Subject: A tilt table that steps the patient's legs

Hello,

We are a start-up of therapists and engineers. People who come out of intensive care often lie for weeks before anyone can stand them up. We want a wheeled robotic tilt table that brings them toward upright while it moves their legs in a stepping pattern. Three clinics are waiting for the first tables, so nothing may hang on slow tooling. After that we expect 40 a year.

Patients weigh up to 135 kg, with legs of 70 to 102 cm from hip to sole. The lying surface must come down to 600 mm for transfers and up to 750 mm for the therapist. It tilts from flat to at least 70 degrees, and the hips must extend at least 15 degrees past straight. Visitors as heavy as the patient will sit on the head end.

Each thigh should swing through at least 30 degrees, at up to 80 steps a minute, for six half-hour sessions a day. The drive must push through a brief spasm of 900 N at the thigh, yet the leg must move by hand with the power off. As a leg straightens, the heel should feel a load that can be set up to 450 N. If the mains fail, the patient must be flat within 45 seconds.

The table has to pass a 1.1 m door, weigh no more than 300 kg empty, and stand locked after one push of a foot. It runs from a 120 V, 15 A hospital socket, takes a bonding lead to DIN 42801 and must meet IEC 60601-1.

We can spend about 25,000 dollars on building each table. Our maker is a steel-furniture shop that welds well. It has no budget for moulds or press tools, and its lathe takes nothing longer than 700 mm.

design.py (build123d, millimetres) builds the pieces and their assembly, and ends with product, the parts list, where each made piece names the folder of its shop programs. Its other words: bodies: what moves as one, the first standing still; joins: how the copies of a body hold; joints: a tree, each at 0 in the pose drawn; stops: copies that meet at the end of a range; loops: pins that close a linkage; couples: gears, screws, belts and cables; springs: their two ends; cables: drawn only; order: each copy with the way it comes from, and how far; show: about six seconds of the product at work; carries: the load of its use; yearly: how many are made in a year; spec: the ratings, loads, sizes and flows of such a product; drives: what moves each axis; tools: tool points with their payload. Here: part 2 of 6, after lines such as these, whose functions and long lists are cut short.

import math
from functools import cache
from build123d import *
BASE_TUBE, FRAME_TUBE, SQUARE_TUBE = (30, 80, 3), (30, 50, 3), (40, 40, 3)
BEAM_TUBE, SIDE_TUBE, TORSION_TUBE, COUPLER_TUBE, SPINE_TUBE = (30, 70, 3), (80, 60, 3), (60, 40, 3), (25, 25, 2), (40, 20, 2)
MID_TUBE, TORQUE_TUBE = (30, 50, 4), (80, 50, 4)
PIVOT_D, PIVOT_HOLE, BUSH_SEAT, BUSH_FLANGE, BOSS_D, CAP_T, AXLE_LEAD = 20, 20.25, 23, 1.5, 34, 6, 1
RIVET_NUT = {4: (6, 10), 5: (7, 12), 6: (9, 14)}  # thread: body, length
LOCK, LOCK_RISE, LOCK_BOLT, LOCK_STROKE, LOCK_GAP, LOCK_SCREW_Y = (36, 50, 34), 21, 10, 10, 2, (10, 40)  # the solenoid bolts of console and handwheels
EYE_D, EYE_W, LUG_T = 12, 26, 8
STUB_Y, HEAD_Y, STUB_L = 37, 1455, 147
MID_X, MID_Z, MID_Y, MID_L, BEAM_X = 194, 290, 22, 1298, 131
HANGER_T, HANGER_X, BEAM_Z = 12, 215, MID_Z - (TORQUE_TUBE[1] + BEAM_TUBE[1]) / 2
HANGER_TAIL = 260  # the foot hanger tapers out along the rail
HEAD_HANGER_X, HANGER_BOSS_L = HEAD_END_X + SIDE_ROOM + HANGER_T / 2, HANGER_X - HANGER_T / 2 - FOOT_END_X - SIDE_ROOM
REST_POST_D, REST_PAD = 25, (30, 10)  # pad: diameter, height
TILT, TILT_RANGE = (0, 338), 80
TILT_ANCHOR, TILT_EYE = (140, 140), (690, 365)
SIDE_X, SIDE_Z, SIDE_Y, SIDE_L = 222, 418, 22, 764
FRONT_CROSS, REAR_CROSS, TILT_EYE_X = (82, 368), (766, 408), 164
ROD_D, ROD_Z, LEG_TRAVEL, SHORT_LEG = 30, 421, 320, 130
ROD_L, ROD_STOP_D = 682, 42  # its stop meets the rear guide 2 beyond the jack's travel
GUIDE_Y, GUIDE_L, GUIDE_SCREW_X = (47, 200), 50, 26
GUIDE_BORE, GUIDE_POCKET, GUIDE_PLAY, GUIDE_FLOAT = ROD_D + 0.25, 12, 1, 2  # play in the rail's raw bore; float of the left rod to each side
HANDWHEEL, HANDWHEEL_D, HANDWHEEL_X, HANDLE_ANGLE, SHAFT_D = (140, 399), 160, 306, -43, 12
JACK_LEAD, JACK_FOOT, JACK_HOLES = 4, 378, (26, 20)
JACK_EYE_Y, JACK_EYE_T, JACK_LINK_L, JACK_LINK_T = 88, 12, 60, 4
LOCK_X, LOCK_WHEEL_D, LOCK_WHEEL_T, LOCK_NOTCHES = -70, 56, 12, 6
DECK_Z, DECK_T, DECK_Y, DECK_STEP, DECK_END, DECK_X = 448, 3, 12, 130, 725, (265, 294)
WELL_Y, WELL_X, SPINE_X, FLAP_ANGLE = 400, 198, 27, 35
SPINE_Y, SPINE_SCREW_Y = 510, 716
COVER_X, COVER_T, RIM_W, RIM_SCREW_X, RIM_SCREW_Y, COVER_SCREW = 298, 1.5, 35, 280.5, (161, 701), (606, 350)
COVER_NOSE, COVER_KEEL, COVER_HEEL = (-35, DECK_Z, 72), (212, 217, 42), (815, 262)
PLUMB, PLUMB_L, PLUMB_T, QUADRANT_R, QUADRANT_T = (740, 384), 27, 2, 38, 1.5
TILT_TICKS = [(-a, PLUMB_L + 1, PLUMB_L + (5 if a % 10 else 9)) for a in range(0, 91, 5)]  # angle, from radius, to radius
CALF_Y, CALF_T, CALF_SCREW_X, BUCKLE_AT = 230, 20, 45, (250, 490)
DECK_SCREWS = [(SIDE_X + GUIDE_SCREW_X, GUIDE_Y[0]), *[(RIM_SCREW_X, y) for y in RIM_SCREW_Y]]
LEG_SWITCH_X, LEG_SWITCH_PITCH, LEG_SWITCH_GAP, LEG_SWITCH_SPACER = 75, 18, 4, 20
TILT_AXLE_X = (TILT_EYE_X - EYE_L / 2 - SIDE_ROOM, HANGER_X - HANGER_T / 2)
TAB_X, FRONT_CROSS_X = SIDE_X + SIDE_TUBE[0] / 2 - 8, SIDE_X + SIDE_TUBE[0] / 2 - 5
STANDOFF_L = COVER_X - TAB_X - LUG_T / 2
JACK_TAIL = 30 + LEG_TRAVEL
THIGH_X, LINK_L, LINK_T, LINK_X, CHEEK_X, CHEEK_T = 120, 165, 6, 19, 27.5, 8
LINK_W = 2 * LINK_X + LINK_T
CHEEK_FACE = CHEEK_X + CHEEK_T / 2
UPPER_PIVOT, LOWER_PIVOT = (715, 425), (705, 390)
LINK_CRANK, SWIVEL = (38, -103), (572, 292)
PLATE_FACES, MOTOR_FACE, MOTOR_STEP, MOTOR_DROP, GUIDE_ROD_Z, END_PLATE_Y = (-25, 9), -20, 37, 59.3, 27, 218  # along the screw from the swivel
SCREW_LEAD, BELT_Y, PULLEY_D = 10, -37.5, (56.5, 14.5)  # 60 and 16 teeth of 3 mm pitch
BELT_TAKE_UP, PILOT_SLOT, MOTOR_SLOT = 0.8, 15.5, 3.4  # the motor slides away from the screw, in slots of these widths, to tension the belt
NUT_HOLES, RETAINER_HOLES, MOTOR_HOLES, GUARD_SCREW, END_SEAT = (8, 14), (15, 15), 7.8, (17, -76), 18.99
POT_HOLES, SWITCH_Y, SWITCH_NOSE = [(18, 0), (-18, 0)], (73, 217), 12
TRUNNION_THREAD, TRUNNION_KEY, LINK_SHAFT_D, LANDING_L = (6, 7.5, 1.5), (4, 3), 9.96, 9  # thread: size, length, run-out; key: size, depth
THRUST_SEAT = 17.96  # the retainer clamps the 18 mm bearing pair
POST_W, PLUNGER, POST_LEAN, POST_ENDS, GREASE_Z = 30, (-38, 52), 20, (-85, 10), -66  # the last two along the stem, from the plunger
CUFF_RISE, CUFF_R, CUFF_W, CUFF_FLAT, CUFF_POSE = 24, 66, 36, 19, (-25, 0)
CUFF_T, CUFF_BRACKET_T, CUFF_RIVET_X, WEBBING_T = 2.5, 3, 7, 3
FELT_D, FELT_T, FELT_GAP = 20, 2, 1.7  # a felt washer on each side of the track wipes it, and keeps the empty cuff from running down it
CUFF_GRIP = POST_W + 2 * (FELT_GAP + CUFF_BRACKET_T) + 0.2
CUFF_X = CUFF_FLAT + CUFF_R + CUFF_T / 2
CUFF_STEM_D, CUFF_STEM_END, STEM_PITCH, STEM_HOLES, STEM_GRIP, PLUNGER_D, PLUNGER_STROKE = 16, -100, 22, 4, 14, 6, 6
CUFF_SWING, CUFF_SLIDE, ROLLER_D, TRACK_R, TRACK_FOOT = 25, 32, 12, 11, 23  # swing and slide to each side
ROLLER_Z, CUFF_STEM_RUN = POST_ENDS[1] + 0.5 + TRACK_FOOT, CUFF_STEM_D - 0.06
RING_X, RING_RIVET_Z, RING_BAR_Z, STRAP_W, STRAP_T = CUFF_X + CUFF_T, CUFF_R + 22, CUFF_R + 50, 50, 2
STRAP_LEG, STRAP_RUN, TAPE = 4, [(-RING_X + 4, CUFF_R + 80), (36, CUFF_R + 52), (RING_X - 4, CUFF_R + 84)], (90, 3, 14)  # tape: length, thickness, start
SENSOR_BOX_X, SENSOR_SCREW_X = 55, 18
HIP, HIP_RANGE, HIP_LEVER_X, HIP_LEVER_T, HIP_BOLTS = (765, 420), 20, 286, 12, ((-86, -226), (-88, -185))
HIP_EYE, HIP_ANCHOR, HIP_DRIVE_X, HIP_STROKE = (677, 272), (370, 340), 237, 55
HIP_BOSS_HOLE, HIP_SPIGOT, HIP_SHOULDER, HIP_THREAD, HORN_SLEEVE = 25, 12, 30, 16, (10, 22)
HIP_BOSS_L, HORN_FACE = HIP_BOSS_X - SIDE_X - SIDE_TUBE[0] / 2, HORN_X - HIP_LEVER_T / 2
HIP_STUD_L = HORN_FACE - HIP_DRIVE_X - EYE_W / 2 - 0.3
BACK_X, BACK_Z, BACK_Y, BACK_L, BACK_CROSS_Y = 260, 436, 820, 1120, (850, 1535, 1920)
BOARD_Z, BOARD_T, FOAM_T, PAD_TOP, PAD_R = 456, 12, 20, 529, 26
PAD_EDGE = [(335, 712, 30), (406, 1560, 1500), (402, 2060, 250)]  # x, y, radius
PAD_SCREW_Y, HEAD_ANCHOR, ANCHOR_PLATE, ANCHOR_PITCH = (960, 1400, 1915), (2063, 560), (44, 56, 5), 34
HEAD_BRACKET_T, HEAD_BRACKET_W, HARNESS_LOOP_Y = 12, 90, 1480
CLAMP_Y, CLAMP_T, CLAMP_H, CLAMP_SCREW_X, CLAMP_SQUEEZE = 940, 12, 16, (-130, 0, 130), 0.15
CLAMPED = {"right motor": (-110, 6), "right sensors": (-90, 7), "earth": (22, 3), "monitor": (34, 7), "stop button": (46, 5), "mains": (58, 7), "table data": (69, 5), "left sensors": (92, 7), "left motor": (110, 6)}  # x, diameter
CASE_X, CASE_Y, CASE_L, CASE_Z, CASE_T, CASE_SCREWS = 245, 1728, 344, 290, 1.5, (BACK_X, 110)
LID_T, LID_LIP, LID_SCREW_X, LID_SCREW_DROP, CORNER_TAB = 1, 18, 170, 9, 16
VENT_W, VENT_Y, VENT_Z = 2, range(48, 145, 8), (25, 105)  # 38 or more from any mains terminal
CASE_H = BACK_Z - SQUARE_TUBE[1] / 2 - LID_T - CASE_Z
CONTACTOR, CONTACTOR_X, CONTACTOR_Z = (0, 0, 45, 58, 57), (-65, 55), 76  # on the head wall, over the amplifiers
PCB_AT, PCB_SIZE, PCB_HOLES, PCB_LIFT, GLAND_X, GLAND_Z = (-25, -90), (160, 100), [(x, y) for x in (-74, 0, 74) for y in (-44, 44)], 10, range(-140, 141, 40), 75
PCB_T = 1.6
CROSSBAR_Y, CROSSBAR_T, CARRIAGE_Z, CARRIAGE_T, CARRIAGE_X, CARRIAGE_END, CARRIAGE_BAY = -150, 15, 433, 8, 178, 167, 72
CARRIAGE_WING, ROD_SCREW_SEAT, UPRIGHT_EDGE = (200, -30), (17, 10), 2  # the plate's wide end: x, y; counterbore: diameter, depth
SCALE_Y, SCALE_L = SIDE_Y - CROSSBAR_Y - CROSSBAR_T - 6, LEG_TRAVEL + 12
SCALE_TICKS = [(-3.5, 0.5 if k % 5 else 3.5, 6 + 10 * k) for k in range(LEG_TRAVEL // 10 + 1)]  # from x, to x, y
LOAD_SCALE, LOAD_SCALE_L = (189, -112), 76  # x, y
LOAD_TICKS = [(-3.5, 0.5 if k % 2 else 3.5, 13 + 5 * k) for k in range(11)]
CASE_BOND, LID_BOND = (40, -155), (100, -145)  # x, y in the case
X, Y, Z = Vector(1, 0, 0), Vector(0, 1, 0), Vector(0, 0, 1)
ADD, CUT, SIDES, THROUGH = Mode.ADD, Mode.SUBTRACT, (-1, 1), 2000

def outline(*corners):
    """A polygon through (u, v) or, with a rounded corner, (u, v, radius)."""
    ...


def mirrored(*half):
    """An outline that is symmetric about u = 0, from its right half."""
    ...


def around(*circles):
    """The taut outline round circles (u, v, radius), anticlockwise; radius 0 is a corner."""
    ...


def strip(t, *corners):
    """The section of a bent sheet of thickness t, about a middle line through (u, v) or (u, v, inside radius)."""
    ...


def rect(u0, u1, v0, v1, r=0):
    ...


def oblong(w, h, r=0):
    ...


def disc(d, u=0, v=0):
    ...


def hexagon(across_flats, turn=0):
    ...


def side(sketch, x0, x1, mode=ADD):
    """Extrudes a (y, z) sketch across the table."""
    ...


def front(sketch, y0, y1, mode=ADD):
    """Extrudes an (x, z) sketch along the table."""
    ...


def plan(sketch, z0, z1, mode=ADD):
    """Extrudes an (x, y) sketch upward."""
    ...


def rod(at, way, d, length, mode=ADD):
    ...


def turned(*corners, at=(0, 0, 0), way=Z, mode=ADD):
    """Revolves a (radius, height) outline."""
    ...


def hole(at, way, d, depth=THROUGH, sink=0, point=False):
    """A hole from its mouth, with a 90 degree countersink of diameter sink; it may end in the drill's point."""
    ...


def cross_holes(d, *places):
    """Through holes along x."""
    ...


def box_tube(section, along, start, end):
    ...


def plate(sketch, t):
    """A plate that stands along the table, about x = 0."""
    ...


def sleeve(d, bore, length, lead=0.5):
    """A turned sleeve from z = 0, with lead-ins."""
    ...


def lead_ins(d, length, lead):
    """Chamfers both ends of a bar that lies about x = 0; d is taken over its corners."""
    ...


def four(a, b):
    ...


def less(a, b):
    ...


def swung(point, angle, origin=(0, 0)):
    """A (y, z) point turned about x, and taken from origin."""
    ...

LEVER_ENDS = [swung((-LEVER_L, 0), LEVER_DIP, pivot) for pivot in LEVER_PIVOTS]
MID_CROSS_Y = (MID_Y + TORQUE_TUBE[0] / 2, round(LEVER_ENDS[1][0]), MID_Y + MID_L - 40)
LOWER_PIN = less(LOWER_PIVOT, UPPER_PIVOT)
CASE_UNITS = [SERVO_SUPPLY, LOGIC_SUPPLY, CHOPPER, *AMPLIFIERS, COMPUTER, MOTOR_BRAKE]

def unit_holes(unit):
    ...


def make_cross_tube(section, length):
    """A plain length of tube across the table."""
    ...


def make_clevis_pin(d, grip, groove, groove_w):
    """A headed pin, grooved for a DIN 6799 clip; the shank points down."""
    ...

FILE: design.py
def make_foot_hanger(s=-1):
    """s: the side of the table. The outer face is countersunk; the tilt axle's end stands on the flat inner one."""
    y, z = less(LEVER_ENDS[0], TILT)
    tab = MID_Z - TILT[1]
    with BuildPart() as part:
        plate(outline((20, 20, 20), (-20, 20, 20), (-20, z + 17, 15), (y - 17, z + 17, 17), (y - 17, z - 17, 17), (20, z - 17, 40), (20, tab - 20, 6), (120, tab - 20, 60), (HANGER_TAIL, tab - 6, 5), (HANGER_TAIL, tab + 6, 5), (120, tab + 20, 60), (20, tab + 20, 6)), HANGER_T)
        hole((s * HANGER_T / 2, 0, 0), X * -s, 9, sink=18)
        cross_holes(PIVOT_HOLE, (y, z))
    return part.part


def make_left_foot_hanger():
    return make_foot_hanger(1)


def make_hanger_boss():
    with BuildPart() as part:
        sleeve(BOSS_D, PIVOT_HOLE, HANGER_BOSS_L)
    return part.part


def make_head_hanger():
    y, top = MID_CROSS_Y[1] - LEVER_ENDS[1][0], MID_Z - FRAME_TUBE[1] / 2 - LEVER_ENDS[1][1]
    with BuildPart() as part:
        plate(outline((-20, -20, 20), (20, -20, 20), (y + 28, top), (y + 28, top + 40, 3), (y + 15, top + 40), (y + 15, top), (y - 15, top), (y - 15, top + 40), (y - 28, top + 40, 3), (y - 28, top)), HANGER_T)
        cross_holes(PIVOT_HOLE, (0, 0))
    return part.part


def make_beam_lug():
    """A gusset, welded under and up the back of both the beam and the torque tube."""
    y, under = less((STUB_Y + BEAM_TUBE[0] / 2, MID_Z - TORQUE_TUBE[1] / 2), TILT_ANCHOR)
    back, low, high = MID_Y + TORQUE_TUBE[0] - TILT_ANCHOR[0], under - BEAM_TUBE[1], under + TORQUE_TUBE[1] - 5
    with BuildPart() as part:
        plate(outline((-10, -20, 20), (26, -20, 18), (16, 20, 40), (back + 14, high, 6), (back, high), (back, under), (y, under), (y, low), (y - 24, low), (y - 24, low - 12, 6)), LUG_T)
        cross_holes(EYE_D, (0, 0))
    return part.part


def make_rest_post():
    """The flat table lies on two of these, so that a sitter's weight goes past the tilt and hip actuators."""
    length = BACK_Z - SQUARE_TUBE[1] / 2 - REST_PAD[1] - MID_Z - FRAME_TUBE[1] / 2
    with BuildPart() as part:
        rod((0, 0, 0), -Z, REST_POST_D, length)
        hole((0, 0, 0), -Z, 8, 16)
    return part.part


def make_axle(length):
    """Bright bar, tapped at both ends for the caps."""
    with BuildPart() as part:
        plate(disc(PIVOT_D), length)
        lead_ins(PIVOT_D, length, AXLE_LEAD)
        for s in SIDES:
            hole((s * length / 2, 0, 0), X * -s, 8, 22)
    return part.part


def make_foot_axle():
    return make_axle(2 * HANGER_X + HANGER_T)


def make_head_axle():
    return make_axle(2 * HEAD_HANGER_X + HANGER_T)


def make_tilt_axle():
    return make_axle(TILT_AXLE_X[1] - TILT_AXLE_X[0])


def make_end_cap(d, t):
    """A turned washer, countersunk for an M8 screw."""
    with BuildPart() as part:
        turned((4.5, 0), (d / 2, 0), (d / 2, t - 1), (d / 2 - 1, t), (9, t), (4.5, t - 4.5))
    return part.part


def make_pivot_cap():
    return make_end_cap(BOSS_D, CAP_T)


# Leg frame

def make_side_rail(s):
    """s: the side of the table, and the rail's outer face."""
    w, h, wall = SIDE_TUBE
    with BuildPart() as part:
        box_tube(SIDE_TUBE, front, 0, SIDE_L)
        cross_holes(SHAFT_D + 2, less(HANDWHEEL, (SIDE_Y, SIDE_Z)))
        cross_holes(HIP_BOSS_HOLE, less(HIP, (SIDE_Y, SIDE_Z)))
        hole((s * GUIDE_SCREW_X, GUIDE_Y[0] - SIDE_Y, h / 2), -Z, RIVET_NUT[6][0], wall)
        hole((s * (BUCKLE_AT[0] - SIDE_X), BUCKLE_AT[1] - SIDE_Y, h / 2), -Z, RIVET_NUT[6][0], wall)
        for y in GUIDE_Y:
            hole((s * GUIDE_SCREW_X, y - SIDE_Y, -h / 2), Z, 6.6, wall)
    return part.part


def make_right_side_rail():
    return make_side_rail(-1)


def make_left_side_rail():
    return make_side_rail(1)


def make_front_cross_tube():
    w, _, wall = SQUARE_TUBE
    with BuildPart() as part:
        box_tube(SQUARE_TUBE, side, -FRONT_CROSS_X, FRONT_CROSS_X)
        for s in SIDES:
            hole((LEG_SWITCH_X + s * LEG_SWITCH_PITCH / 2, -w / 2, 0), Y, RIVET_NUT[4][0], wall)
    return part.part


def make_leg_switch():
    """Sees the carriage plate while the leg length is under 83 cm."""
    with BuildPart() as part:
        front(rect(-15, 15, -8, CARRIAGE_Z - LEG_SWITCH_GAP - FRONT_CROSS[1], 2), -14, 0)
        for s in SIDES:
            hole((s * LEG_SWITCH_PITCH / 2, 0, 0), -Y, 4.5)
            hole((s * LEG_SWITCH_PITCH / 2, -5, 0), -Y, 8.5)
    return part.part


def make_rear_cross_tube():
    _, h, wall = SQUARE_TUBE
    with BuildPart() as part:
        box_tube(SQUARE_TUBE, side, SIDE_TUBE[0] / 2 - SIDE_X, SIDE_X - SIDE_TUBE[0] / 2)
        for box, screw in four(SENSOR_BOX_X, SENSOR_SCREW_X):
            hole((box + screw, 0, -h / 2), Z, RIVET_NUT[4][0], wall)
    return part.part


def make_spine_tube():
    """Welded on the rear cross tube, it carries the deck's spine."""
    _, h, wall = SPINE_TUBE
    with BuildPart() as part:
        box_tube(SPINE_TUBE, front, SPINE_Y, REAR_CROSS[0] + SQUARE_TUBE[0] / 2)
        hole((0, SPINE_SCREW_Y, h / 2), -Z, RIVET_NUT[6][0], wall)
    return part.part


def make_sensor_box():
    """A distributor that gathers one leg's encoder, angle, limit and load leads into one cable."""
    with BuildPart() as part:
        plan(oblong(50, 30, 4), -22, 0)
        for s in SIDES:
            hole((s * SENSOR_SCREW_X, 0, 0), -Z, 4.5)
            hole((s * SENSOR_SCREW_X, 0, -5), -Z, 8.5)
    return part.part


def make_tilt_lug():
    y, z = less(FRONT_CROSS, TILT)
    with BuildPart() as part:
        plate(outline((-23, -23, 23), (10, -23, 23), (y - 10, z - 42), (y + 17, z - 32, 5), (y + 17, z - 20), (y - 20, z - 20), (y - 20, z + 17), (y - 30, z + 17), (-23, 20, 16)), HANGER_T)
        cross_holes(BOSS_D + 0.2, (0, 0))
    return part.part


def make_rear_lug():
    y, z = less(REAR_CROSS, TILT_EYE)
    with BuildPart() as part:
        plate(outline((-15, -15, 15), (14, -15, 15), (y + 14, z - 32), (y + 14, z - 20), (y - 20, z - 20), (y - 20, z + 17), (y - 32, z + 17), (-15, 12, 15)), LUG_T)
        cross_holes(EYE_D, (0, 0))
    return part.part


def make_drive_cheek():
    """Carries both links and the drive's swivel, from the lower link's pivot."""
    (y, z), swivel = less(REAR_CROSS, LOWER_PIVOT), less(SWIVEL, LOWER_PIVOT)
    with BuildPart() as part:
        plate(outline((y - 20, z + 17), (y - 30, z + 32, 8), (-8, z + 32, 16), (-32, 0, 30), (swivel[0] - 15, swivel[1] + 8, 14), (swivel[0] - 15, swivel[1] - 15, 14), (swivel[0] + 12, swivel[1] - 15, 20), (y + 14, z - 34, 6), (y + 14, z - 20), (y - 20, z - 20)), CHEEK_T)
        cross_holes(12, (0, 0), less(UPPER_PIVOT, LOWER_PIVOT), swivel)
        cross_holes(3, *POT_HOLES)
        cross_holes(EYE_D + 4, less(TILT_EYE, LOWER_PIVOT))  # lets drill and reamer through to the rear lugs
    return part.part


def make_hip_boss():
    """Its shank is welded into both walls of the side rail, and the screw's shoulder is let into its head."""
    r, shank, end = BOSS_D / 2, HIP_BOSS_HOLE / 2 - 0.1, -SIDE_TUBE[0]
    with BuildPart() as part:
        turned((0, end), (shank - 1, end), (shank, end + 1), (shank, 0), (r, 0), (r, HIP_BOSS_L - 0.5), (r - 0.5, HIP_BOSS_L), (0, HIP_BOSS_L))
        hole((0, 0, HIP_BOSS_L), -Z, PIVOT_D, HIP_SPIGOT, PIVOT_D + 1)
        hole((0, 0, HIP_BOSS_L), -Z, 16, HIP_SPIGOT + HIP_THREAD + 7)
    return part.part


def make_hip_lug():
    top = SIDE_Z - SIDE_TUBE[1] / 2 - HIP_ANCHOR[1]
    with BuildPart() as part:
        plate(around((0, 0, 15), (15, top, 0), (-45, top, 0)), LUG_T)
        cross_holes(EYE_D, (0, 0))
    return part.part


def make_cover_tab():
    top = SIDE_Z - SIDE_TUBE[1] / 2 - COVER_SCREW[1]
    with BuildPart() as part:
        plate(around((0, 0, 10), (16, top, 0), (-16, top, 0)), LUG_T)
        cross_holes(6, (0, 0))
    return part.part


def make_cover_standoff():
    with BuildPart() as part:
        plan(hexagon(10), 0, STANDOFF_L)
        rod((0, 0, 0), -Z, 6, 8)
        hole((0, 0, STANDOFF_L), -Z, 6, 14)
    return part.part


def make_jack_shelf():
    """Carries the jack and, beside it, the handwheels' bolt; the lock wheel dips through its window."""
    root, edge, lock = FRONT_CROSS[0] + SQUARE_TUBE[0] / 2 - HANDWHEEL[0], LOCK_X - LOCK[0] / 2, LOCK_WHEEL_D / 2 + LOCK_GAP
    with BuildPart() as part:
        plan(outline((edge, root), (38, root), (38, 32, 3), (edge + LOCK[0], 32, 6), (edge + LOCK[0], lock + LOCK[1], 3), (edge, lock + LOCK[1], 3)), -LUG_T, 0)
        plan(Pos(LOCK_X, 0) * oblong(LOCK_WHEEL_T + 6, LOCK_WHEEL_D - 10, 3), -LUG_T, 0, CUT)
        for x, y in (*four(*JACK_HOLES), *[(LOCK_X, lock + y) for y in LOCK_SCREW_Y]):
            hole((x, y, 0), -Z, 6.6)
    return part.part

def make_lock_wheel():
    """Pinned on the cross shaft; the bolt falls into the next notch within 0.7 of leg length."""
    r, half = LOCK_WHEEL_D / 2, LOCK_BOLT / 2 + 0.5
    with BuildPart() as part:
        plate(disc(LOCK_WHEEL_D), LOCK_WHEEL_T)
        for k in range(LOCK_NOTCHES):
            side(Rot(0, 0, 360 * k / LOCK_NOTCHES) * rect(r - LOCK_STROKE, r + 2, -half, half, 1), -LOCK_WHEEL_T, LOCK_WHEEL_T, CUT)
        cross_holes(SHAFT_D, (0, 0))
        hole((0, -r, 0), Y, 4)
    return part.part


def make_jack_housing():
    with BuildPart() as part:
        side(rect(-30, 30, JACK_FOOT - HANDWHEEL[1], 42, 3), -35, 35)
        cross_holes(20.1, (0, 0))
        side(disc(28), -10, 10, CUT)
        hole((0, -30, ROD_Z - HANDWHEEL[1]), Y, 16.1)
        for x, y in four(*JACK_HOLES):
            hole((x, y, JACK_FOOT - HANDWHEEL[1]), Z, 6, 14)
    return part.part


def make_jack_hub():
    with BuildPart() as part:
        turned((6, -47), (12, -47), (12, -35.2), (10, -35.2), (10, 35.2), (12, 35.2), (12, 47), (6, 47), way=X)
        turned((10, -9), (13.5, -9), (13.5, 9), (10, 9), way=X)
        hole((41, -12, 0), Y, 4)
    return part.part


def make_jack_screw():
    """With a stop collar at each end of its travel, and an eye."""
    eye = JACK_EYE_Y - HANDWHEEL[0]
    with BuildPart() as part:
        turned((0, -36), (12, -36), (12, -30), (8, -30), (8, JACK_TAIL), (12, JACK_TAIL), (12, JACK_TAIL + 8), (0, JACK_TAIL + 8), way=Y)
        plate(around((eye, 0, 10), (-36, -10, 0), (-36, 10, 0)), JACK_EYE_T)
        cross_holes(10, (eye, 0))
    return part.part


def make_cross_shaft():
    length = 2 * HANDWHEEL_X + 56
    with BuildPart() as part:
        plate(disc(SHAFT_D), length)
        lead_ins(SHAFT_D, length, AXLE_LEAD)
        for x in (-HANDWHEEL_X - 10, LOCK_X, 41, HANDWHEEL_X + 10):
            hole((x, -SHAFT_D / 2, 0), Y, 4)
    return part.part


def make_handwheel(folded):
    """A disc wheel; its handle stands out, or is folded into the dish."""
    r, out = HANDWHEEL_D / 2, Vector(*swung((1, 0), HANDLE_ANGLE))
    root, way = (out * (r - 9) + Z * 54, -out) if folded else (out * (r - 9) + Z * 50, Z)
    with BuildPart() as part:
        turned((SHAFT_D / 2, 0), (19, 0, 2), (21, 24, 4), (r, 30, 8), (r, 58, 6), (r - 15, 58, 5), (r - 19, 38, 6), (40, 38), (40, 35), (26, 35), (26, 41, 2), (0, 41), (0, 29), (SHAFT_D / 2, 29))
        turned((0, 0), (8, 0), (8, 12), (10, 14), (11, 42), (10, 43), (11.5, 45), (11, 86, 8), (0, 86), at=root, way=way)
        hole((-21, 0, 10), X, 4)
        hole(out * -r + Z * 46, out, 4, 6)  # opposite the handle
    return part.part


def guide_block():
    """Screwed to the rail's floor; its corners clear the tube's, and a hollow in its top the tube's seam."""
    w, h, wall = SIDE_TUBE
    half, floor = (w - GUIDE_PLAY) / 2 - wall, wall - h / 2
    top = -floor - GUIDE_PLAY
    front(rect(-half, half, floor, top, 5), -GUIDE_L / 2, GUIDE_L / 2)
    front(disc(24, 0, top + 10.5), -GUIDE_L / 2, GUIDE_L / 2, CUT)
    hole((GUIDE_SCREW_X, 0, floor), Z, 6, 20)
    hole((GUIDE_SCREW_X, 0, top), -Z, GUIDE_POCKET, 16)  # room for the deck screw's rivet nut


def make_rod_guide():
    with BuildPart() as part:
        guide_block()
        hole((0, -GUIDE_L / 2, ROD_Z - SIDE_Z), Y, GUIDE_BORE, sink=GUIDE_BORE + 2)
    return part.part


def make_floating_guide():
    """It holds the left rod up and down only, so that the rails' spacing cannot bind the carriage."""
    with BuildPart() as part:
        guide_block()
        front(around(*[(s * GUIDE_FLOAT, ROD_Z - SIDE_Z, GUIDE_BORE / 2) for s in SIDES]), -GUIDE_L / 2, GUIDE_L / 2, CUT)
        chamfer(part.faces().sort_by(Axis.Y)[0].inner_wires()[0].edges(), 1)
    return part.part


def make_deck():
    wall_y, r = WELL_Y + 86, 4
    with BuildPart() as part:
        plan(mirrored((DECK_X[0], DECK_Y, 3), (DECK_X[0], DECK_STEP, 4), (DECK_X[1], DECK_STEP, 10), (DECK_X[1], DECK_END, 5), (174, DECK_END, 5), (174, 690, 10), (WELL_X, 630, 30), (WELL_X, WELL_Y - 6, 5),
                      (178, WELL_Y - 6, 2), (178, WELL_Y), (32, WELL_Y), (32, WELL_Y - 6, 2), (SPINE_X - r - DECK_T - 2, WELL_Y - 6, 2), (SPINE_X - r - DECK_T - 2, wall_y), (SPINE_X - r - DECK_T, wall_y), (SPINE_X - r - DECK_T, DECK_END)), 0, DECK_T)
        front(strip(DECK_T, (-SPINE_X + DECK_T / 2, -44), (-SPINE_X + DECK_T / 2, DECK_T / 2, r), (SPINE_X - DECK_T / 2, DECK_T / 2, r), (SPINE_X - DECK_T / 2, -44)), wall_y, DECK_END)
        for s in SIDES:
            side(strip(DECK_T, (WELL_Y - 1, DECK_T / 2), (WELL_Y + 4, DECK_T / 2, r), swung((74, 0), -FLAP_ANGLE, (WELL_Y + 4, DECK_T / 2))), *sorted((s * 32, s * 178)))
            for x, y in (*DECK_SCREWS, BUCKLE_AT, (CALF_SCREW_X, CALF_Y)):
                hole((s * x, y, 0), Z, 6.6, DECK_T)
        hole((0, SPINE_SCREW_Y, 0), Z, 6.6, DECK_T)
    return part.part


def make_side_cover():
    corners = [COVER_NOSE, COVER_KEEL, (*COVER_HEEL, 6), (COVER_HEEL[0] - 3, HIP[1] - 26, 6), (HIP[0] - 25, HIP[1] - 26, 22), (HIP[0] - 25, DECK_Z, 3)]
    with BuildPart() as part:
        plate(outline(*[(*less(c, HANDWHEEL), c[2]) for c in corners]), COVER_T)
        cross_holes(SHAFT_D + 4, (0, 0))
        cross_holes(6.6, less(COVER_SCREW, HANDWHEEL))
    return part.part


def make_tilt_scale():
    """A quadrant about the pointer's stud, with a tick for every 5 degrees of tilt."""
    with BuildPart() as part:
        plate(outline((12, 8, 3), (-QUADRANT_R, 8, 3), (-QUADRANT_R, -QUADRANT_R, QUADRANT_R), (12, -QUADRANT_R, 3)), QUADRANT_T)
        cross_holes(7, (0, 0))
        for angle, start, end in TILT_TICKS:
            side(Rot(0, 0, angle) * rect(-0.1, 0.1, -end, -start), -QUADRANT_T / 2, 0.3 - QUADRANT_T / 2, CUT)
    return part.part


def make_tilt_pointer():
    """It hangs plumb, and the scale turns with the table behind it."""
    with BuildPart() as part:
        plate(outline((4, 4, 4), (-4, 4, 4), (-4, 10 - PLUMB_L, 10), (0, -PLUMB_L - 0.8, 0.4), (4, 10 - PLUMB_L, 10)), PLUMB_T)
        cross_holes(4.1, (0, 0))
    return part.part


def make_cover_rim():
    nose, keel, heel = (Vector(*less(c, HANDWHEEL)) for c in (COVER_NOSE, COVER_KEEL, COVER_HEEL))
    rows = [Vector(DECK_END - HANDWHEEL[0], nose.Y), nose, keel, keel + (heel - keel) * 0.54]
    ways = [(b - a).normalized() for a, b in zip(rows, rows[1:])]
    middle = [p + Z.cross(a + b) / (1 + a.dot(b)) * (COVER_T / 2) for p, a, b in zip(rows, ways[:1] + ways, ways + ways[-1:])]
    with BuildPart() as part:
        plate(strip(COVER_T, (middle[0].X, middle[0].Y), (middle[1].X, middle[1].Y, COVER_NOSE[2] - COVER_T), (middle[2].X, middle[2].Y, COVER_KEEL[2] - COVER_T), (middle[3].X, middle[3].Y)), RIM_W)
        for y in RIM_SCREW_Y:
            hole((0, y - HANDWHEEL[0], nose.Y), -Z, 8.7, COVER_T + 0.2)
    return part.part


def make_calf_rest():
    with BuildPart() as part:
        front(mirrored((272, 0), (272, 56, 5), (THIGH_X + 85, 56, 15), (THIGH_X + 40, 16, 50), (THIGH_X - 40, 16, 50), (THIGH_X - 85, 56, 15)), -CALF_T / 2, CALF_T / 2)
        for s in SIDES:
            hole((s * CALF_SCREW_X, 0, 0), Z, 6, 20)
    return part.part


def make_buckle():
    """The socket of a side-release buckle, with a screw tab. It takes a groin strap, which keeps the harness from riding up and carries no weight."""
    with BuildPart() as part:
        plan(rect(-22, 22, -16, 40, 4), 0, 4)
        plan(rect(-22, 22, 12, 40, 3), 4, 16)
        front(rect(-18, 18, 5, 13, 2), 16, 40, CUT)
        plan(rect(-8, 8, 20, 32, 2), 12, 16, CUT)
        hole((0, 0, 0), Z, 6.6)
    return part.part


# Thigh drives

def make_lower_link_plate():
    with BuildPart() as part:
        plate(around((0, 0, 16), (-LINK_L, 0, 11)), LINK_T)
        plate(around((0, 0, 16), (*LINK_CRANK, 12)), LINK_T)
        fillet(part.edges().filter_by(Axis.X).sort_by_distance((0, -12, -16))[0], 25)
        cross_holes(18.2, (0, 0))
        cross_holes(10, (-LINK_L, 0))
        cross_holes(12, LINK_CRANK)
    return part.part


def make_upper_link_plate():
    with BuildPart() as part:
        plate(around((0, 0, 13), (-LINK_L, 0, 11)), LINK_T)
        cross_holes(18.2, (0, 0))
        cross_holes(10, (-LINK_L, 0))
    return part.part


def make_link_hub():
    with BuildPart() as part:
        sleeve(18, 10, LINK_W)
        hole((0, 9, LINK_W / 2), -Y, 4, 9)
    return part.part


def make_link_shaft():
    with BuildPart() as part:
        plate(disc(LINK_SHAFT_D), 2 * CHEEK_FACE)
        lead_ins(LINK_SHAFT_D, 2 * CHEEK_FACE, AXLE_LEAD / 2)
        hole((0, 0, 5), -Z, 4, 1.5, point=True)  # seat of the set screw
        hole((-CHEEK_FACE, 0, 0), X, 6, 12, point=True)  # takes the potentiometer's knurled shaft
    return part.part


def make_link_pin():
    return make_clevis_pin(10, LINK_W + 0.3, 8, 1.05)


def make_thigh_post():
    """The cuff's stem slides in its leaning bore, and a plunger sets its height."""
    (low, top), half = POST_ENDS, 16
    column = [(*swung((v, u), -POST_LEAN, PLUNGER), r) for v, u, r in ((half, -30, 8), (half, top, 4), (-half, top, 4), (-half, low, 4), (half, low, 8))]
    with BuildPart() as part:
        plate(outline((14, 14, 12), *column, (LOWER_PIN[0] - 6, LOWER_PIN[1] - 13, 10), (LOWER_PIN[0] + 8, LOWER_PIN[1] - 13, 10), (14, -20, 12)), POST_W)
        cross_holes(12, (0, 0), LOWER_PIN)
        hole((0, *swung((0, top), -POST_LEAN, PLUNGER)), Vector(0, *swung((0, -1), -POST_LEAN)), CUFF_STEM_D, sink=CUFF_STEM_D + 1)
        hole((-POST_W / 2, *PLUNGER), X, 10, POST_W / 2)
        hole((-POST_W / 2, *swung((0, GREASE_Z), -POST_LEAN, PLUNGER)), X, 5, POST_W / 2)  # for grease, shut by a screw
    return part.part


def make_cuff_stem():
    """Pushed right in, it is parked. For a patient it is drawn out to the third or fourth hole, so that the straight leg has the links at their lowest."""
    r, top = CUFF_STEM_RUN / 2, ROLLER_Z - TRACK_FOOT + STEM_GRIP
    with BuildPart() as part:
        turned((0, CUFF_STEM_END), (r - 1, CUFF_STEM_END), (r, CUFF_STEM_END + 1), (r, top - 0.5), (r - 0.5, top), (0, top))
        cross_holes(PLUNGER_D + 0.1, *[(0, -k * STEM_PITCH) for k in range(STEM_HOLES)])
        cross_holes(4, (0, top - STEM_GRIP / 2))
    return part.part


def make_cuff_track():
    """The cuff's roller runs in its slot, so that the cuff keeps its place on the thigh while the links carry the post toward the hip."""
    end, r, foot = CUFF_SLIDE + TRACK_R, TRACK_R, -TRACK_FOOT
    with BuildPart() as part:
        plate(mirrored((14, foot, 3), (16, -r, 6), (end, -r, r), (end, r, r)), POST_W)
        side(around(*[(s * CUFF_SLIDE, 0, ROLLER_D / 2 + 0.05) for s in SIDES]), -POST_W, POST_W, CUT)
        hole((0, 0, foot), Z, CUFF_STEM_D, STEM_GRIP)
        cross_holes(4, (0, foot + STEM_GRIP / 2))
    return part.part


def make_plunger_body():
    """A cam-action indexing plunger: its lever draws the pin, and a notch keeps it drawn."""
    with BuildPart() as part:
        turned((PLUNGER_D / 2 + 0.03, -6.5), (5, -6.5), (5, 0), (10, 0), (10, 26), (5, 26), (5, 5), (PLUNGER_D / 2 + 0.03, 5))
    return part.part


def make_plunger_pin():
    r, tip = PLUNGER_D / 2, CUFF_STEM_D / 2 - POST_W / 2 - PLUNGER_STROKE + 0.5
    with BuildPart() as part:
        turned((0, tip), (r - 0.5, tip), (r, tip + 0.5), (r, 5), (4.97, 5), (4.97, 26), (12, 26), (12, 32, 2), (0, 32))
        plan(around((0, 0, 6), (0, 34, 4)), 27, 31)
    return part.part


def make_cuff_bracket():
    """It rocks on the roller's pin until its web meets the track."""
    t = CUFF_BRACKET_T
    x, top = POST_W / 2 + FELT_GAP + t / 2, CUFF_RISE - t / 2
    with BuildPart() as part:
        front(strip(t, (-x, -11), (-x, top, t), (x, top, t), (x, -11)), -15, 15)
        side(mirrored((15, -11, 10), (15, CUFF_RISE)), -x - t, x + t, Mode.INTERSECT)
        cross_holes(8.2, (0, 0))
        for s in SIDES:
            hole((s * CUFF_RIVET_X, 0, CUFF_RISE), -Z, 4.1, t)
    return part.part


def make_cuff_band():
    low, high = CUFF_T / 2, CUFF_R + 34
    with BuildPart() as part:
        front(strip(CUFF_T, (-CUFF_X, high), (-CUFF_X, low, CUFF_R), (CUFF_X, low, CUFF_R), (CUFF_X, high)), -CUFF_W / 2, CUFF_W / 2)
        cross_holes(4.1, (0, RING_RIVET_Z))
        for s in SIDES:
            hole((s * CUFF_RIVET_X, 0, 0), Z, 4.1, CUFF_T)
    return part.part


def make_cuff_ring():
    """Riveted on each end of the band; the strap turns round its top bar."""
    half = STRAP_W / 2 + 1
    with BuildPart() as part:
        plate(mirrored((CUFF_W / 2, RING_RIVET_Z - 10, 8), (CUFF_W / 2, RING_RIVET_Z + 2, 4), (half + 6, RING_BAR_Z - 16, 6), (half + 6, RING_BAR_Z + 8, 6)), CUFF_T)
        side(rect(-half, half, RING_BAR_Z - 9, RING_BAR_Z, 1), -CUFF_T, CUFF_T, CUT)
        cross_holes(4.1, (0, RING_RIVET_Z))
    return part.part


def strap_end(s, gap, lap, radius):
    """From the strap's top run down through the ring on side s, round its bar, and back over the run for the length lap."""
    corner, sag = Vector(*STRAP_RUN[1 + s]), Vector(*STRAP_RUN[1])
    way, low, outer = (sag - corner).normalized(), RING_BAR_Z - STRAP_T / 2, s * (RING_X + STRAP_LEG)
    over = corner + Z.cross(way) * (-s * (STRAP_T + gap))
    turn, end = over + way * ((outer - over.X) / way.X), over + way * lap
    return [(corner.X, corner.Y, radius), (corner.X, low, STRAP_T), (outer, low, STRAP_T), (turn.X, turn.Y, radius + STRAP_T + gap), (end.X, end.Y)]


def make_cuff_strap():
    """Webbing, stitched down on itself at the inner ring. It doubles back through the outer ring, which halves the pull on its hook and loop."""
    with BuildPart() as part:
        front(strip(STRAP_T, *reversed(strap_end(-1, TAPE[1], TAPE[2] + TAPE[0], 6)), (*STRAP_RUN[1], 40), *strap_end(1, 0.2, 38, 6)), -STRAP_W / 2, STRAP_W / 2)
    return part.part


def make_cuff_tab():
    """Hook tape, sewn under the strap's free end. Its 45 cm2 hold 450 N, which is 900 N in the strap and 1800 N at the cuff."""
    with BuildPart() as part:
        plan(rect(0, TAPE[0], -STRAP_W / 2, STRAP_W / 2, 4), 0, TAPE[1])
    return part.part


def make_cuff_loop():
    """Sewn on the strap, to pull it tight by."""
    x, z = RING_X + STRAP_LEG + STRAP_T / 2 + 1, CUFF_R
    with BuildPart() as part:
        front(strip(2, (-x, RING_BAR_Z + 3), (-x, z + 92, 6), (-x - 60, z + 88, 30), (-x - 92, z + 24, 13), (-x - 58, z + 14, 13), (-x - 18, z + 66)), -15, 15)
    return part.part


def make_cuff_pin():
    return make_clevis_pin(8, CUFF_GRIP, 6, 0.75)


def make_baseplate():
    near, far = PLATE_FACES
    with BuildPart() as part:
        side(outline((near, 36), (near, -MOTOR_DROP - 22), (MOTOR_FACE, -MOTOR_DROP - 22), (MOTOR_FACE, -MOTOR_STEP), (far, -MOTOR_STEP), (far, 36)), -LINK_W / 2, LINK_W / 2)
        hole((0, near, 0), Y, 30, THRUST_SEAT, 31)  # two 7200 bearings
        hole((0, near, 0), Y, 24, 19.5)
        hole((0, near, 0), Y, 14)
        for width, x, z in [(PILOT_SLOT, 0, 0), *[(MOTOR_SLOT, *place) for place in four(MOTOR_HOLES, MOTOR_HOLES)]]:
            front(around((x, z - MOTOR_DROP, width / 2), (x, z - MOTOR_DROP - BELT_TAKE_UP, width / 2)), near, MOTOR_FACE, CUT)
        for x, z in four(*RETAINER_HOLES):
            hole((x, near, z), Y, 4, 13)
        for s in SIDES:
            hole((s * GUARD_SCREW[0], near, GUARD_SCREW[1]), Y, 3)
            hole((0, far, s * GUIDE_ROD_Z), -Y, 8, 10)
            hole((0, near, s * GUIDE_ROD_Z), Y, 4.5)
            hole((0, near, s * GUIDE_ROD_Z), Y, 8, 16)
        cross_holes(8, (0, 0))
        hole((12, 0, 36), -Z, 4, 12)
    return part.part


def make_bearing_retainer():
    """Clamps the thrust bearings and shuts the back of the belt guard."""
    with BuildPart() as part:
        front(disc(PULLEY_D[0] + 5.5), -3, 0)
        hole((0, -3, 0), Y, 24)
        for x, z in four(*RETAINER_HOLES):
            hole((x, -3, z), Y, 4.5)
    return part.part


def make_guide_rod():
    length = END_PLATE_Y - PLATE_FACES[1] + 10
    with BuildPart() as part:
        rod((0, 0, 0), Y, 8, length)
        hole((0, 0, 0), Y, 4, 14)
        hole((0, length, 0), -Y, 4, 14)
    return part.part


def make_end_plate():
    with BuildPart() as part:
        front(rect(-15, 15, -36, 36, 3), 0, 10)
        hole((0, 10, 0), -Y, END_SEAT, 6, 20)  # 626 bearing, pressed
        hole((0, 0, 0), Y, 15)
        for s in SIDES:
            hole((0, 0, s * GUIDE_ROD_Z), Y, 4.5)
        hole((8, 5, 36), -Z, 4, 12)
    return part.part


def make_nut_block():
    with BuildPart() as part:
        front(oblong(POST_W, 69, 3), -12, 12)
        hole((0, -12, 0), Y, 13)
        for s in SIDES:
            hole((0, -12, s * GUIDE_ROD_Z), Y, 10, sink=11)
        cross_holes(TRUNNION_THREAD[0], (0, 0))
        for s in SIDES:
            hole((s * POST_W / 2, 0, 0), X * -s, TRUNNION_THREAD[0] + 0.5, TRUNNION_THREAD[2])  # room for the run-out of the pin's thread
        for x, z in four(*NUT_HOLES):
            hole((x, -12, z), Y, 4, 14)
    return part.part


def make_trunnion_pin():
    """From its socket's end. The link turns on its journal, whose shoulder is tightened on the nut block; the tip stays 1.5 off the ball screw."""
    r, shoulder, core = LINK_SHAFT_D / 2, (LINK_W - POST_W) / 2, TRUNNION_THREAD[0] / 2
    tip = shoulder + TRUNNION_THREAD[1]
    with BuildPart() as part:
        turned((0, 0), (r - 0.3, 0), (r, 0.3), (r, shoulder), (core, shoulder), (core, tip - 0.6), (core - 0.6, tip), (0, tip))
        hole((0, 0, 0), Z, TRUNNION_KEY[0], TRUNNION_KEY[1] + 0.5, point=True)
        plan(hexagon(TRUNNION_KEY[0] + 0.05), 0, TRUNNION_KEY[1], CUT)
    return part.part


def make_ball_screw():
    near, end = PLATE_FACES[0], END_PLATE_Y
    with BuildPart() as part:
        turned((0, near - 27), (4, near - 27), (4, near - 6), (5, near - 6), (5, near + 18), (6, near + 18), (6, end - 1), (4, end - 1), (4, end + 4), (3, end + 4), (3, end + 11), (0, end + 11), way=Y)
        side(rect(near - 27, near - 17, 3.5, 5), -4, 4, CUT)
    return part.part


def make_ball_nut():
    with BuildPart() as part:
        turned((6.05, -48), (11, -48), (11, -20), (21, -20), (21, -12), (6.05, -12), way=Y)
        front(oblong(POST_W, 50), -48, -12, Mode.INTERSECT)
        for x, z in four(*NUT_HOLES):
            hole((x, -20, z), Y, 4.5)
    return part.part


def make_pulley(d, bore, hub_d, hub, flange):
    """A timing pulley about the belt's middle, with its hub up. Only the small one has flanges: the belt slides off the large one."""
    r = d / 2
    with BuildPart() as part:
        turned((bore / 2, -6), (r, -6), (r, 6), (hub_d / 2, 6), (hub_d / 2, 6 + hub), (bore / 2, 6 + hub))  # teeth left plain
        for z in (-6, 5) if flange else ():
            turned((r - 1, z), (r + flange, z), (r + flange, z + 1), (r - 1, z + 1))
        hole((0, hub_d / 2, 6 + hub / 2), -Y, bore / 2, hub_d / 2)
    return part.part


def make_belt():
    with BuildPart() as part:
        front(around((0, 0, PULLEY_D[0] / 2 + 1.4), (0, -MOTOR_DROP, PULLEY_D[1] / 2 + 1.4)), -4.5, 4.5)
        front(around((0, 0, PULLEY_D[0] / 2), (0, -MOTOR_DROP, PULLEY_D[1] / 2)), -4.5, 4.5, CUT)
    return part.part


def make_belt_guard():
    face, wall, r = PLATE_FACES[0], 1.5, PULLEY_D[0] / 2
    with BuildPart() as part:
        front(rect(-LINK_W / 2, LINK_W / 2, GUARD_SCREW[1] - 5, GUARD_SCREW[1] + 5, 3), face - 3, face)
        for grow, mode in ((wall, ADD), (0, CUT)):
            end = BELT_Y - 7.5 - grow
            for sketch in (around((0, 0, r + 2.2 + grow), (0, -MOTOR_DROP, PULLEY_D[1] / 2 + 2.2 + grow)), disc(2 * (r + 3.3 + grow)), disc(2 * (15.5 + grow), 0, -MOTOR_DROP)):
                front(sketch, end, face, mode)
            front(disc(2 * (14 + grow)), end - 8, end, mode)
        for s in SIDES:
            hole((s * GUARD_SCREW[0], face - 3, GUARD_SCREW[1]), Y, 3.4)
    return part.part


def make_motor():
    with BuildPart() as part:
        turned((3.05, -2), (7.5, -2), (7.5, 0), (20, 0), (20, 71), (3.05, 71), way=Y)
        turned((10, 6), (15, 6), (15, 62), (10, 62), (3.05, 62), (3.05, 6), way=Y, mode=CUT)
        for x, z in four(MOTOR_HOLES, MOTOR_HOLES):
            hole((x, 0, z), Y, 3, 5.5)
    return part.part


def make_motor_rotor():
    with BuildPart() as part:
        turned((0, -24), (3, -24), (3, 6.3), (14.5, 6.3), (14.5, 61.7), (3, 61.7), (3, 84), (0, 84), way=Y)
        side(rect(-24, -4, 2.5, 4), -3, 3, CUT)
    return part.part


def make_encoder():
    with BuildPart() as part:
        front(outline((-15, 15, 15), (-15, -26, 2), (15, -26, 2), (15, 15, 15)), 71, 89)
        hole((0, 71, 0), Y, 6.4, 15)
    return part.part


def make_switch_rail():
    with BuildPart() as part:
        plan(outline((-8, -6, 2), (17, -6, 2), (17, 6, 2), (13, 12, 4), (13, END_PLATE_Y + 10, 2), (-8, END_PLATE_Y + 10, 2)), 0, 3)
        for x, y, d in ((12, 0, 4.5), (8, END_PLATE_Y + 5, 4.5), *[row for y in SWITCH_Y for row in ((0, y, 3), (0, y - SWITCH_NOSE, 7))]):
            hole((x, y, 0), Z, d)
    return part.part


def make_limit_switch():
    with BuildPart() as part:
        plan(rect(-4, 4, -20, 6, 1), 0, 5)
        rod((0, -SWITCH_NOSE, 0), -Z, 6, 3.7)  # its sensing nose looks through the rail at the nut block
        hole((0, 0, 0), Z, 3.2)
    return part.part


def make_potentiometer():
    with BuildPart() as part:
        side(around((*POT_HOLES[0], 4.5), (0, 0, 14), (*POT_HOLES[1], 4.5), (0, 0, 14)), -2, 0)
        side(disc(28), -10, 0)
        cross_holes(14.1, (0, 0))
        cross_holes(3.2, *POT_HOLES)
    return part.part


# Back section

def make_hip_lever():
    (y0, z0), (y1, z1) = HIP_BOLTS
    with BuildPart() as part:
        plate(outline((-21, 21, 20), (-21, -21, 20), (58, -60, 30), (58, z0 + 20, 28), (y1 + 16, z0 + 20, 6), (y1 + 16, z1 + 14, 14), (y1 - 16, z1 + 14, 14), (y0 - 18, z0 - 20, 19), (106, z0 - 20, 60), (106, -30, 30), (170, -2, 6), (170, 32, 4), (20, 32, 40)), HIP_LEVER_T)
        cross_holes(BUSH_SEAT, (0, 0))
        cross_holes(HORN_SLEEVE[0], *HIP_BOLTS)
    return part.part


def make_hip_horn():
    """A shear sleeve round each of its two screws keeps it from slipping on the lever."""
    eye = less(HIP_EYE, HIP)
    with BuildPart() as part:
        plate(around((*HIP_BOLTS[0], 15), (*eye, 16)), HIP_LEVER_T)
        cross_holes(HORN_SLEEVE[0], *HIP_BOLTS)
        cross_holes(12, eye)
    return part.part


def make_hip_stud():
    groove, r = -HIP_STUD_L - EYE_W - 0.6, EYE_D / 2 - 0.04
    with BuildPart() as part:
        turned((0, groove - 3.65), (r - 0.8, groove - 3.65), (r, groove - 2.85), (r, groove - 1.15), (4.5, groove - 1.15), (4.5, groove), (r, groove), (r, -HIP_STUD_L), (10, -HIP_STUD_L), (10, 0), (r, 0), (r, HIP_LEVER_T - 1.5), (r - 0.5, HIP_LEVER_T - 1), (0, HIP_LEVER_T - 1))
    return part.part

def make_back_rail():
    _, h, wall = SQUARE_TUBE
    with BuildPart() as part:
        box_tube(SQUARE_TUBE, front, 0, BACK_L)
        for y in PAD_SCREW_Y:
            hole((0, y - BACK_Y, h / 2), -Z, 6.6, wall)
            hole((0, y - BACK_Y, -h / 2), Z, 12, wall)  # the screw's head goes in here
        for s in SIDES:
            hole((0, CASE_Y + s * CASE_SCREWS[1] - BACK_Y, -h / 2), Z, RIVET_NUT[6][0], wall)
    return part.part


def make_torsion_tube():
    return make_cross_tube(TORSION_TUBE, 2 * BACK_X - SQUARE_TUBE[0])


def make_back_cross_tube():
    return make_cross_tube(SQUARE_TUBE, 2 * BACK_X - SQUARE_TUBE[0])


def make_cable_bar():
    with BuildPart() as part:
        plan(oblong(2 * BACK_X - SQUARE_TUBE[0], 25), 0, 8)
        for x in CLAMP_SCREW_X:
            hole((x, 0, 0), Z, 5)
    return part.part


def make_cable_clamp():
    """Presses the cables that cross the hip hinge against the cable bar: each groove is shallower than its cable."""
    with BuildPart() as part:
        front(rect(CLAMP_SCREW_X[0] - 10, CLAMP_SCREW_X[-1] + 10, -CLAMP_H, 0, 2), -CLAMP_T / 2, CLAMP_T / 2)
        for x, d in CLAMPED.values():
            front(around((x, d * (CLAMP_SQUEEZE - 0.5), d / 2), (x, 1, d / 2)), -CLAMP_T / 2, CLAMP_T / 2, CUT)
        for x in CLAMP_SCREW_X:
            hole((x, 0, 0), -Z, 5.5)
    return part.part


def make_head_bracket():
    """Welded under the last cross tube; upright, the patient hangs on it."""
    t, (w, h, _) = HEAD_BRACKET_T, ANCHOR_PLATE
    reach, rise = less(HEAD_ANCHOR, (BACK_CROSS_Y[2], BACK_Z - SQUARE_TUBE[1] / 2))
    with BuildPart() as part:
        plate(strip(t, (-14, -t / 2), (reach + t / 2, -t / 2, 26), (reach + t / 2, rise + h / 2)), HEAD_BRACKET_W)
        front(mirrored((HEAD_BRACKET_W / 2, -t), (HEAD_BRACKET_W / 2, 50), (w / 2, 105, 20), (w / 2, rise + h / 2, 6)), -14, reach + t, Mode.INTERSECT)
        for s in SIDES:
            hole((0, reach, rise + s * ANCHOR_PITCH / 2), Y, 8)
    return part.part


def make_harness_anchor():
    """A forged eye plate for the harness's shoulder straps; the eye stands in line with their pull, between its two screws."""
    w, h, t = ANCHOR_PLATE
    with BuildPart() as part:
        plan(oblong(w, h, 6), 0, t)
        front(mirrored((w / 2, t), (w / 2, 40, 14)), -4, 4)
        front(rect(7 - w / 2, w / 2 - 7, t + 4, 33, 7), -4, 4, CUT)
        for s in SIDES:
            hole((0, s * ANCHOR_PITCH / 2, 0), Z, 8.5)
    return part.part


def make_harness_loop():
    """Welded on the back rail; the harness's two side straps hook in these, and hold the patient if the shoulder straps fail."""
    with BuildPart() as part:
        plan(outline((0, -36), (34, -36, 14), (34, 36, 14), (0, 36)), -LUG_T / 2, LUG_T / 2)
        plan(rect(8, 20, -24, 24, 5), -LUG_T / 2, LUG_T / 2, CUT)
    return part.part


def pad_outline(inset):
    with BuildSketch() as sketch:
        add(mirrored(*[(x, y - PAD_EDGE[0][1], r) for x, y, r in PAD_EDGE]))
        if inset:
            offset(amount=-inset)
    return sketch.sketch


def make_pad_board():
    with BuildPart() as part:
        plan(pad_outline(1), 0, BOARD_T)
        for y in PAD_SCREW_Y:
            for s in SIDES:
                hole((s * BACK_X, y - PAD_EDGE[0][1], 0), Z, 7.5)
    return part.part


def make_foam_layer(inset):
    with BuildPart() as part:
        plan(pad_outline(inset), 0, FOAM_T)
    return part.part


def make_pad_foam():
    return make_foam_layer(1.5)


def make_top_foam():
    return make_foam_layer(18)


def pad_shape(inset, bottom=0):
    with BuildPart() as part:
        plan(pad_outline(inset), bottom, PAD_TOP - BOARD_Z - inset)
        fillet(part.edges().group_by(Axis.Z)[-1], PAD_R - inset)
    return part.part


def make_pad_cover():
    with BuildPart() as part:
        add(pad_shape(0))
        add(pad_shape(1), mode=CUT)
    return part.part


def make_electronics_case():
    """With its lid, a closed steel box: the end walls' tabs lap the sides, and the vents are too narrow for a 2.5 mm probe."""
    t, r, half = CASE_T, 2, CASE_L / 2
    x, top, end = CASE_X - t / 2, CASE_H - t / 2, half - t / 2
    tab = x - t - 0.1
    with BuildPart() as part:
        front(strip(t, (-BACK_X - 20, top), (-x, top, r), (-x, t / 2, r), (x, t / 2, r), (x, top, r), (BACK_X + 20, top)), -half + t + r, half - t - r)
        side(strip(t, (-end, CASE_H - 1), (-end, t / 2, r), (end, t / 2, r), (end, CASE_H - 1)), t / 2 + r - tab, tab - t / 2 - r)
        for s in SIDES:
            plan(strip(t, *[(-tab, s * (half - CORNER_TAB)), (-tab, s * end, r), (tab, s * end, r), (tab, s * (half - CORNER_TAB))]), t + r + 0.5, CASE_H - 1)
        for y in VENT_Y:
            side(around(*[(y, z, VENT_W / 2) for z in VENT_Z]), -CASE_X, CASE_X, CUT)
        for u, v in four(*CASE_SCREWS):
            hole((u, v, CASE_H - t), Z, 6.6)
        for u, v in [(unit[0] + a, unit[1] + b) for unit in CASE_UNITS for a, b in unit_holes(unit)]:
            hole((u, v, 0), Z, 4.5, t)
        for u, v in [(u + a, CONTACTOR_Z + b) for u in CONTACTOR_X for a, b in unit_holes(CONTACTOR)]:
            hole((u, half, v), -Y, 4.5, t)
        for u, v in PCB_HOLES:
            hole((PCB_AT[0] + u, PCB_AT[1] + v, 0), Z, 4.2, t)
        hole((*CASE_BOND, 0), Z, 6, t)
        for u in GLAND_X:
            hole((u, -half, GLAND_Z), Y, 16.2, t)
        for s in SIDES:
            hole((s * LID_SCREW_X, -half, CASE_H - LID_SCREW_DROP), Y, 5.4)
    return part.part


def make_case_lid():
    """It lies on the case's flanges, under the back rails, and its lips are screwed to the end walls."""
    t, half = LID_T, CASE_L / 2
    with BuildPart() as part:
        side(strip(t, (-half - t / 2, -LID_LIP), (-half - t / 2, t / 2, t), (half + t / 2, t / 2, t), (half + t / 2, -LID_LIP)), -BACK_X - 20, BACK_X + 20)
        for u, v in four(*CASE_SCREWS):
            hole((u, v, 0), Z, 6.6)
        for s in SIDES:
            hole((s * LID_SCREW_X, -half - t, -LID_SCREW_DROP), Y, 4.5)
    return part.part


@cache
def make_case_unit(unit):
    """A bought supply, amplifier or computer, with its cooling ribs and its terminal strip toward the foot."""
    w, length, h = unit[2:]
    with BuildPart() as part:
        plan(oblong(w, length, 2), 0, h)
        plan(rect(-w / 2 + 6, w / 2 - 6, -length / 2, -length / 2 + 12), h - 12, h, CUT)
        for k in range(-3, 4):
            plan(rect(k * w / 9 - 2, k * w / 9 + 2, -length / 2 + 18, length / 2 - 6), h - 3, h, CUT)
        for x, y in unit_holes(unit):
            hole((x, y, 0), Z, 4, 8)
    return part.part


def make_controller_board():
    with BuildPart() as part:
        plan(oblong(*PCB_SIZE), 0, PCB_T)
        for x, y in PCB_HOLES:
            hole((x, y, 0), Z, 3.2)
    return part.part


# Foot unit

def make_length_rod():
    """Its flat takes the leg-length scale."""
    with BuildPart() as part:
        rod((0, 0, 0), Y, ROD_D, ROD_L)
        side(rect(SCALE_Y - 1, SCALE_Y + SCALE_L + 1, ROD_D / 2 - 2, ROD_D), -ROD_D, ROD_D, CUT)
        hole((0, 0, 0), Y, 10, 32)
        hole((0, ROD_L, 0), -Y, 8, 22)
    return part.part


def make_rod_stop():
    """Too large for the guide's bore, it keeps the foot unit on the table if the jack lets go."""
    return make_end_cap(ROD_STOP_D, CAP_T)


def make_scale(length, ticks):
    with BuildPart() as part:
        plan(rect(-4.5, 4.5, 0, length, 4), 0, 1)
        for start, end, y in ticks:
            plan(rect(start, end, y - 0.1, y + 0.1), 0.7, 1, CUT)
    return part.part


def make_length_scale():
    """One tick for each centimetre of leg length, from 70 to 102."""
    return make_scale(SCALE_L, SCALE_TICKS)


def make_load_scale():
    """Read through the load pointer's window: each tick is 30 N more on the spring."""
    return make_scale(LOAD_SCALE_L, LOAD_TICKS)


def make_crossbar():
    with BuildPart() as part:
        front(oblong(2 * SIDE_X + 40, 40, 18), 0, CROSSBAR_T)
        for s in SIDES:
            hole((s * SIDE_X, 0, 0), Y, 11)
            hole((s * SIDE_X, 0, 0), Y, *ROD_SCREW_SEAT)
    return part.part
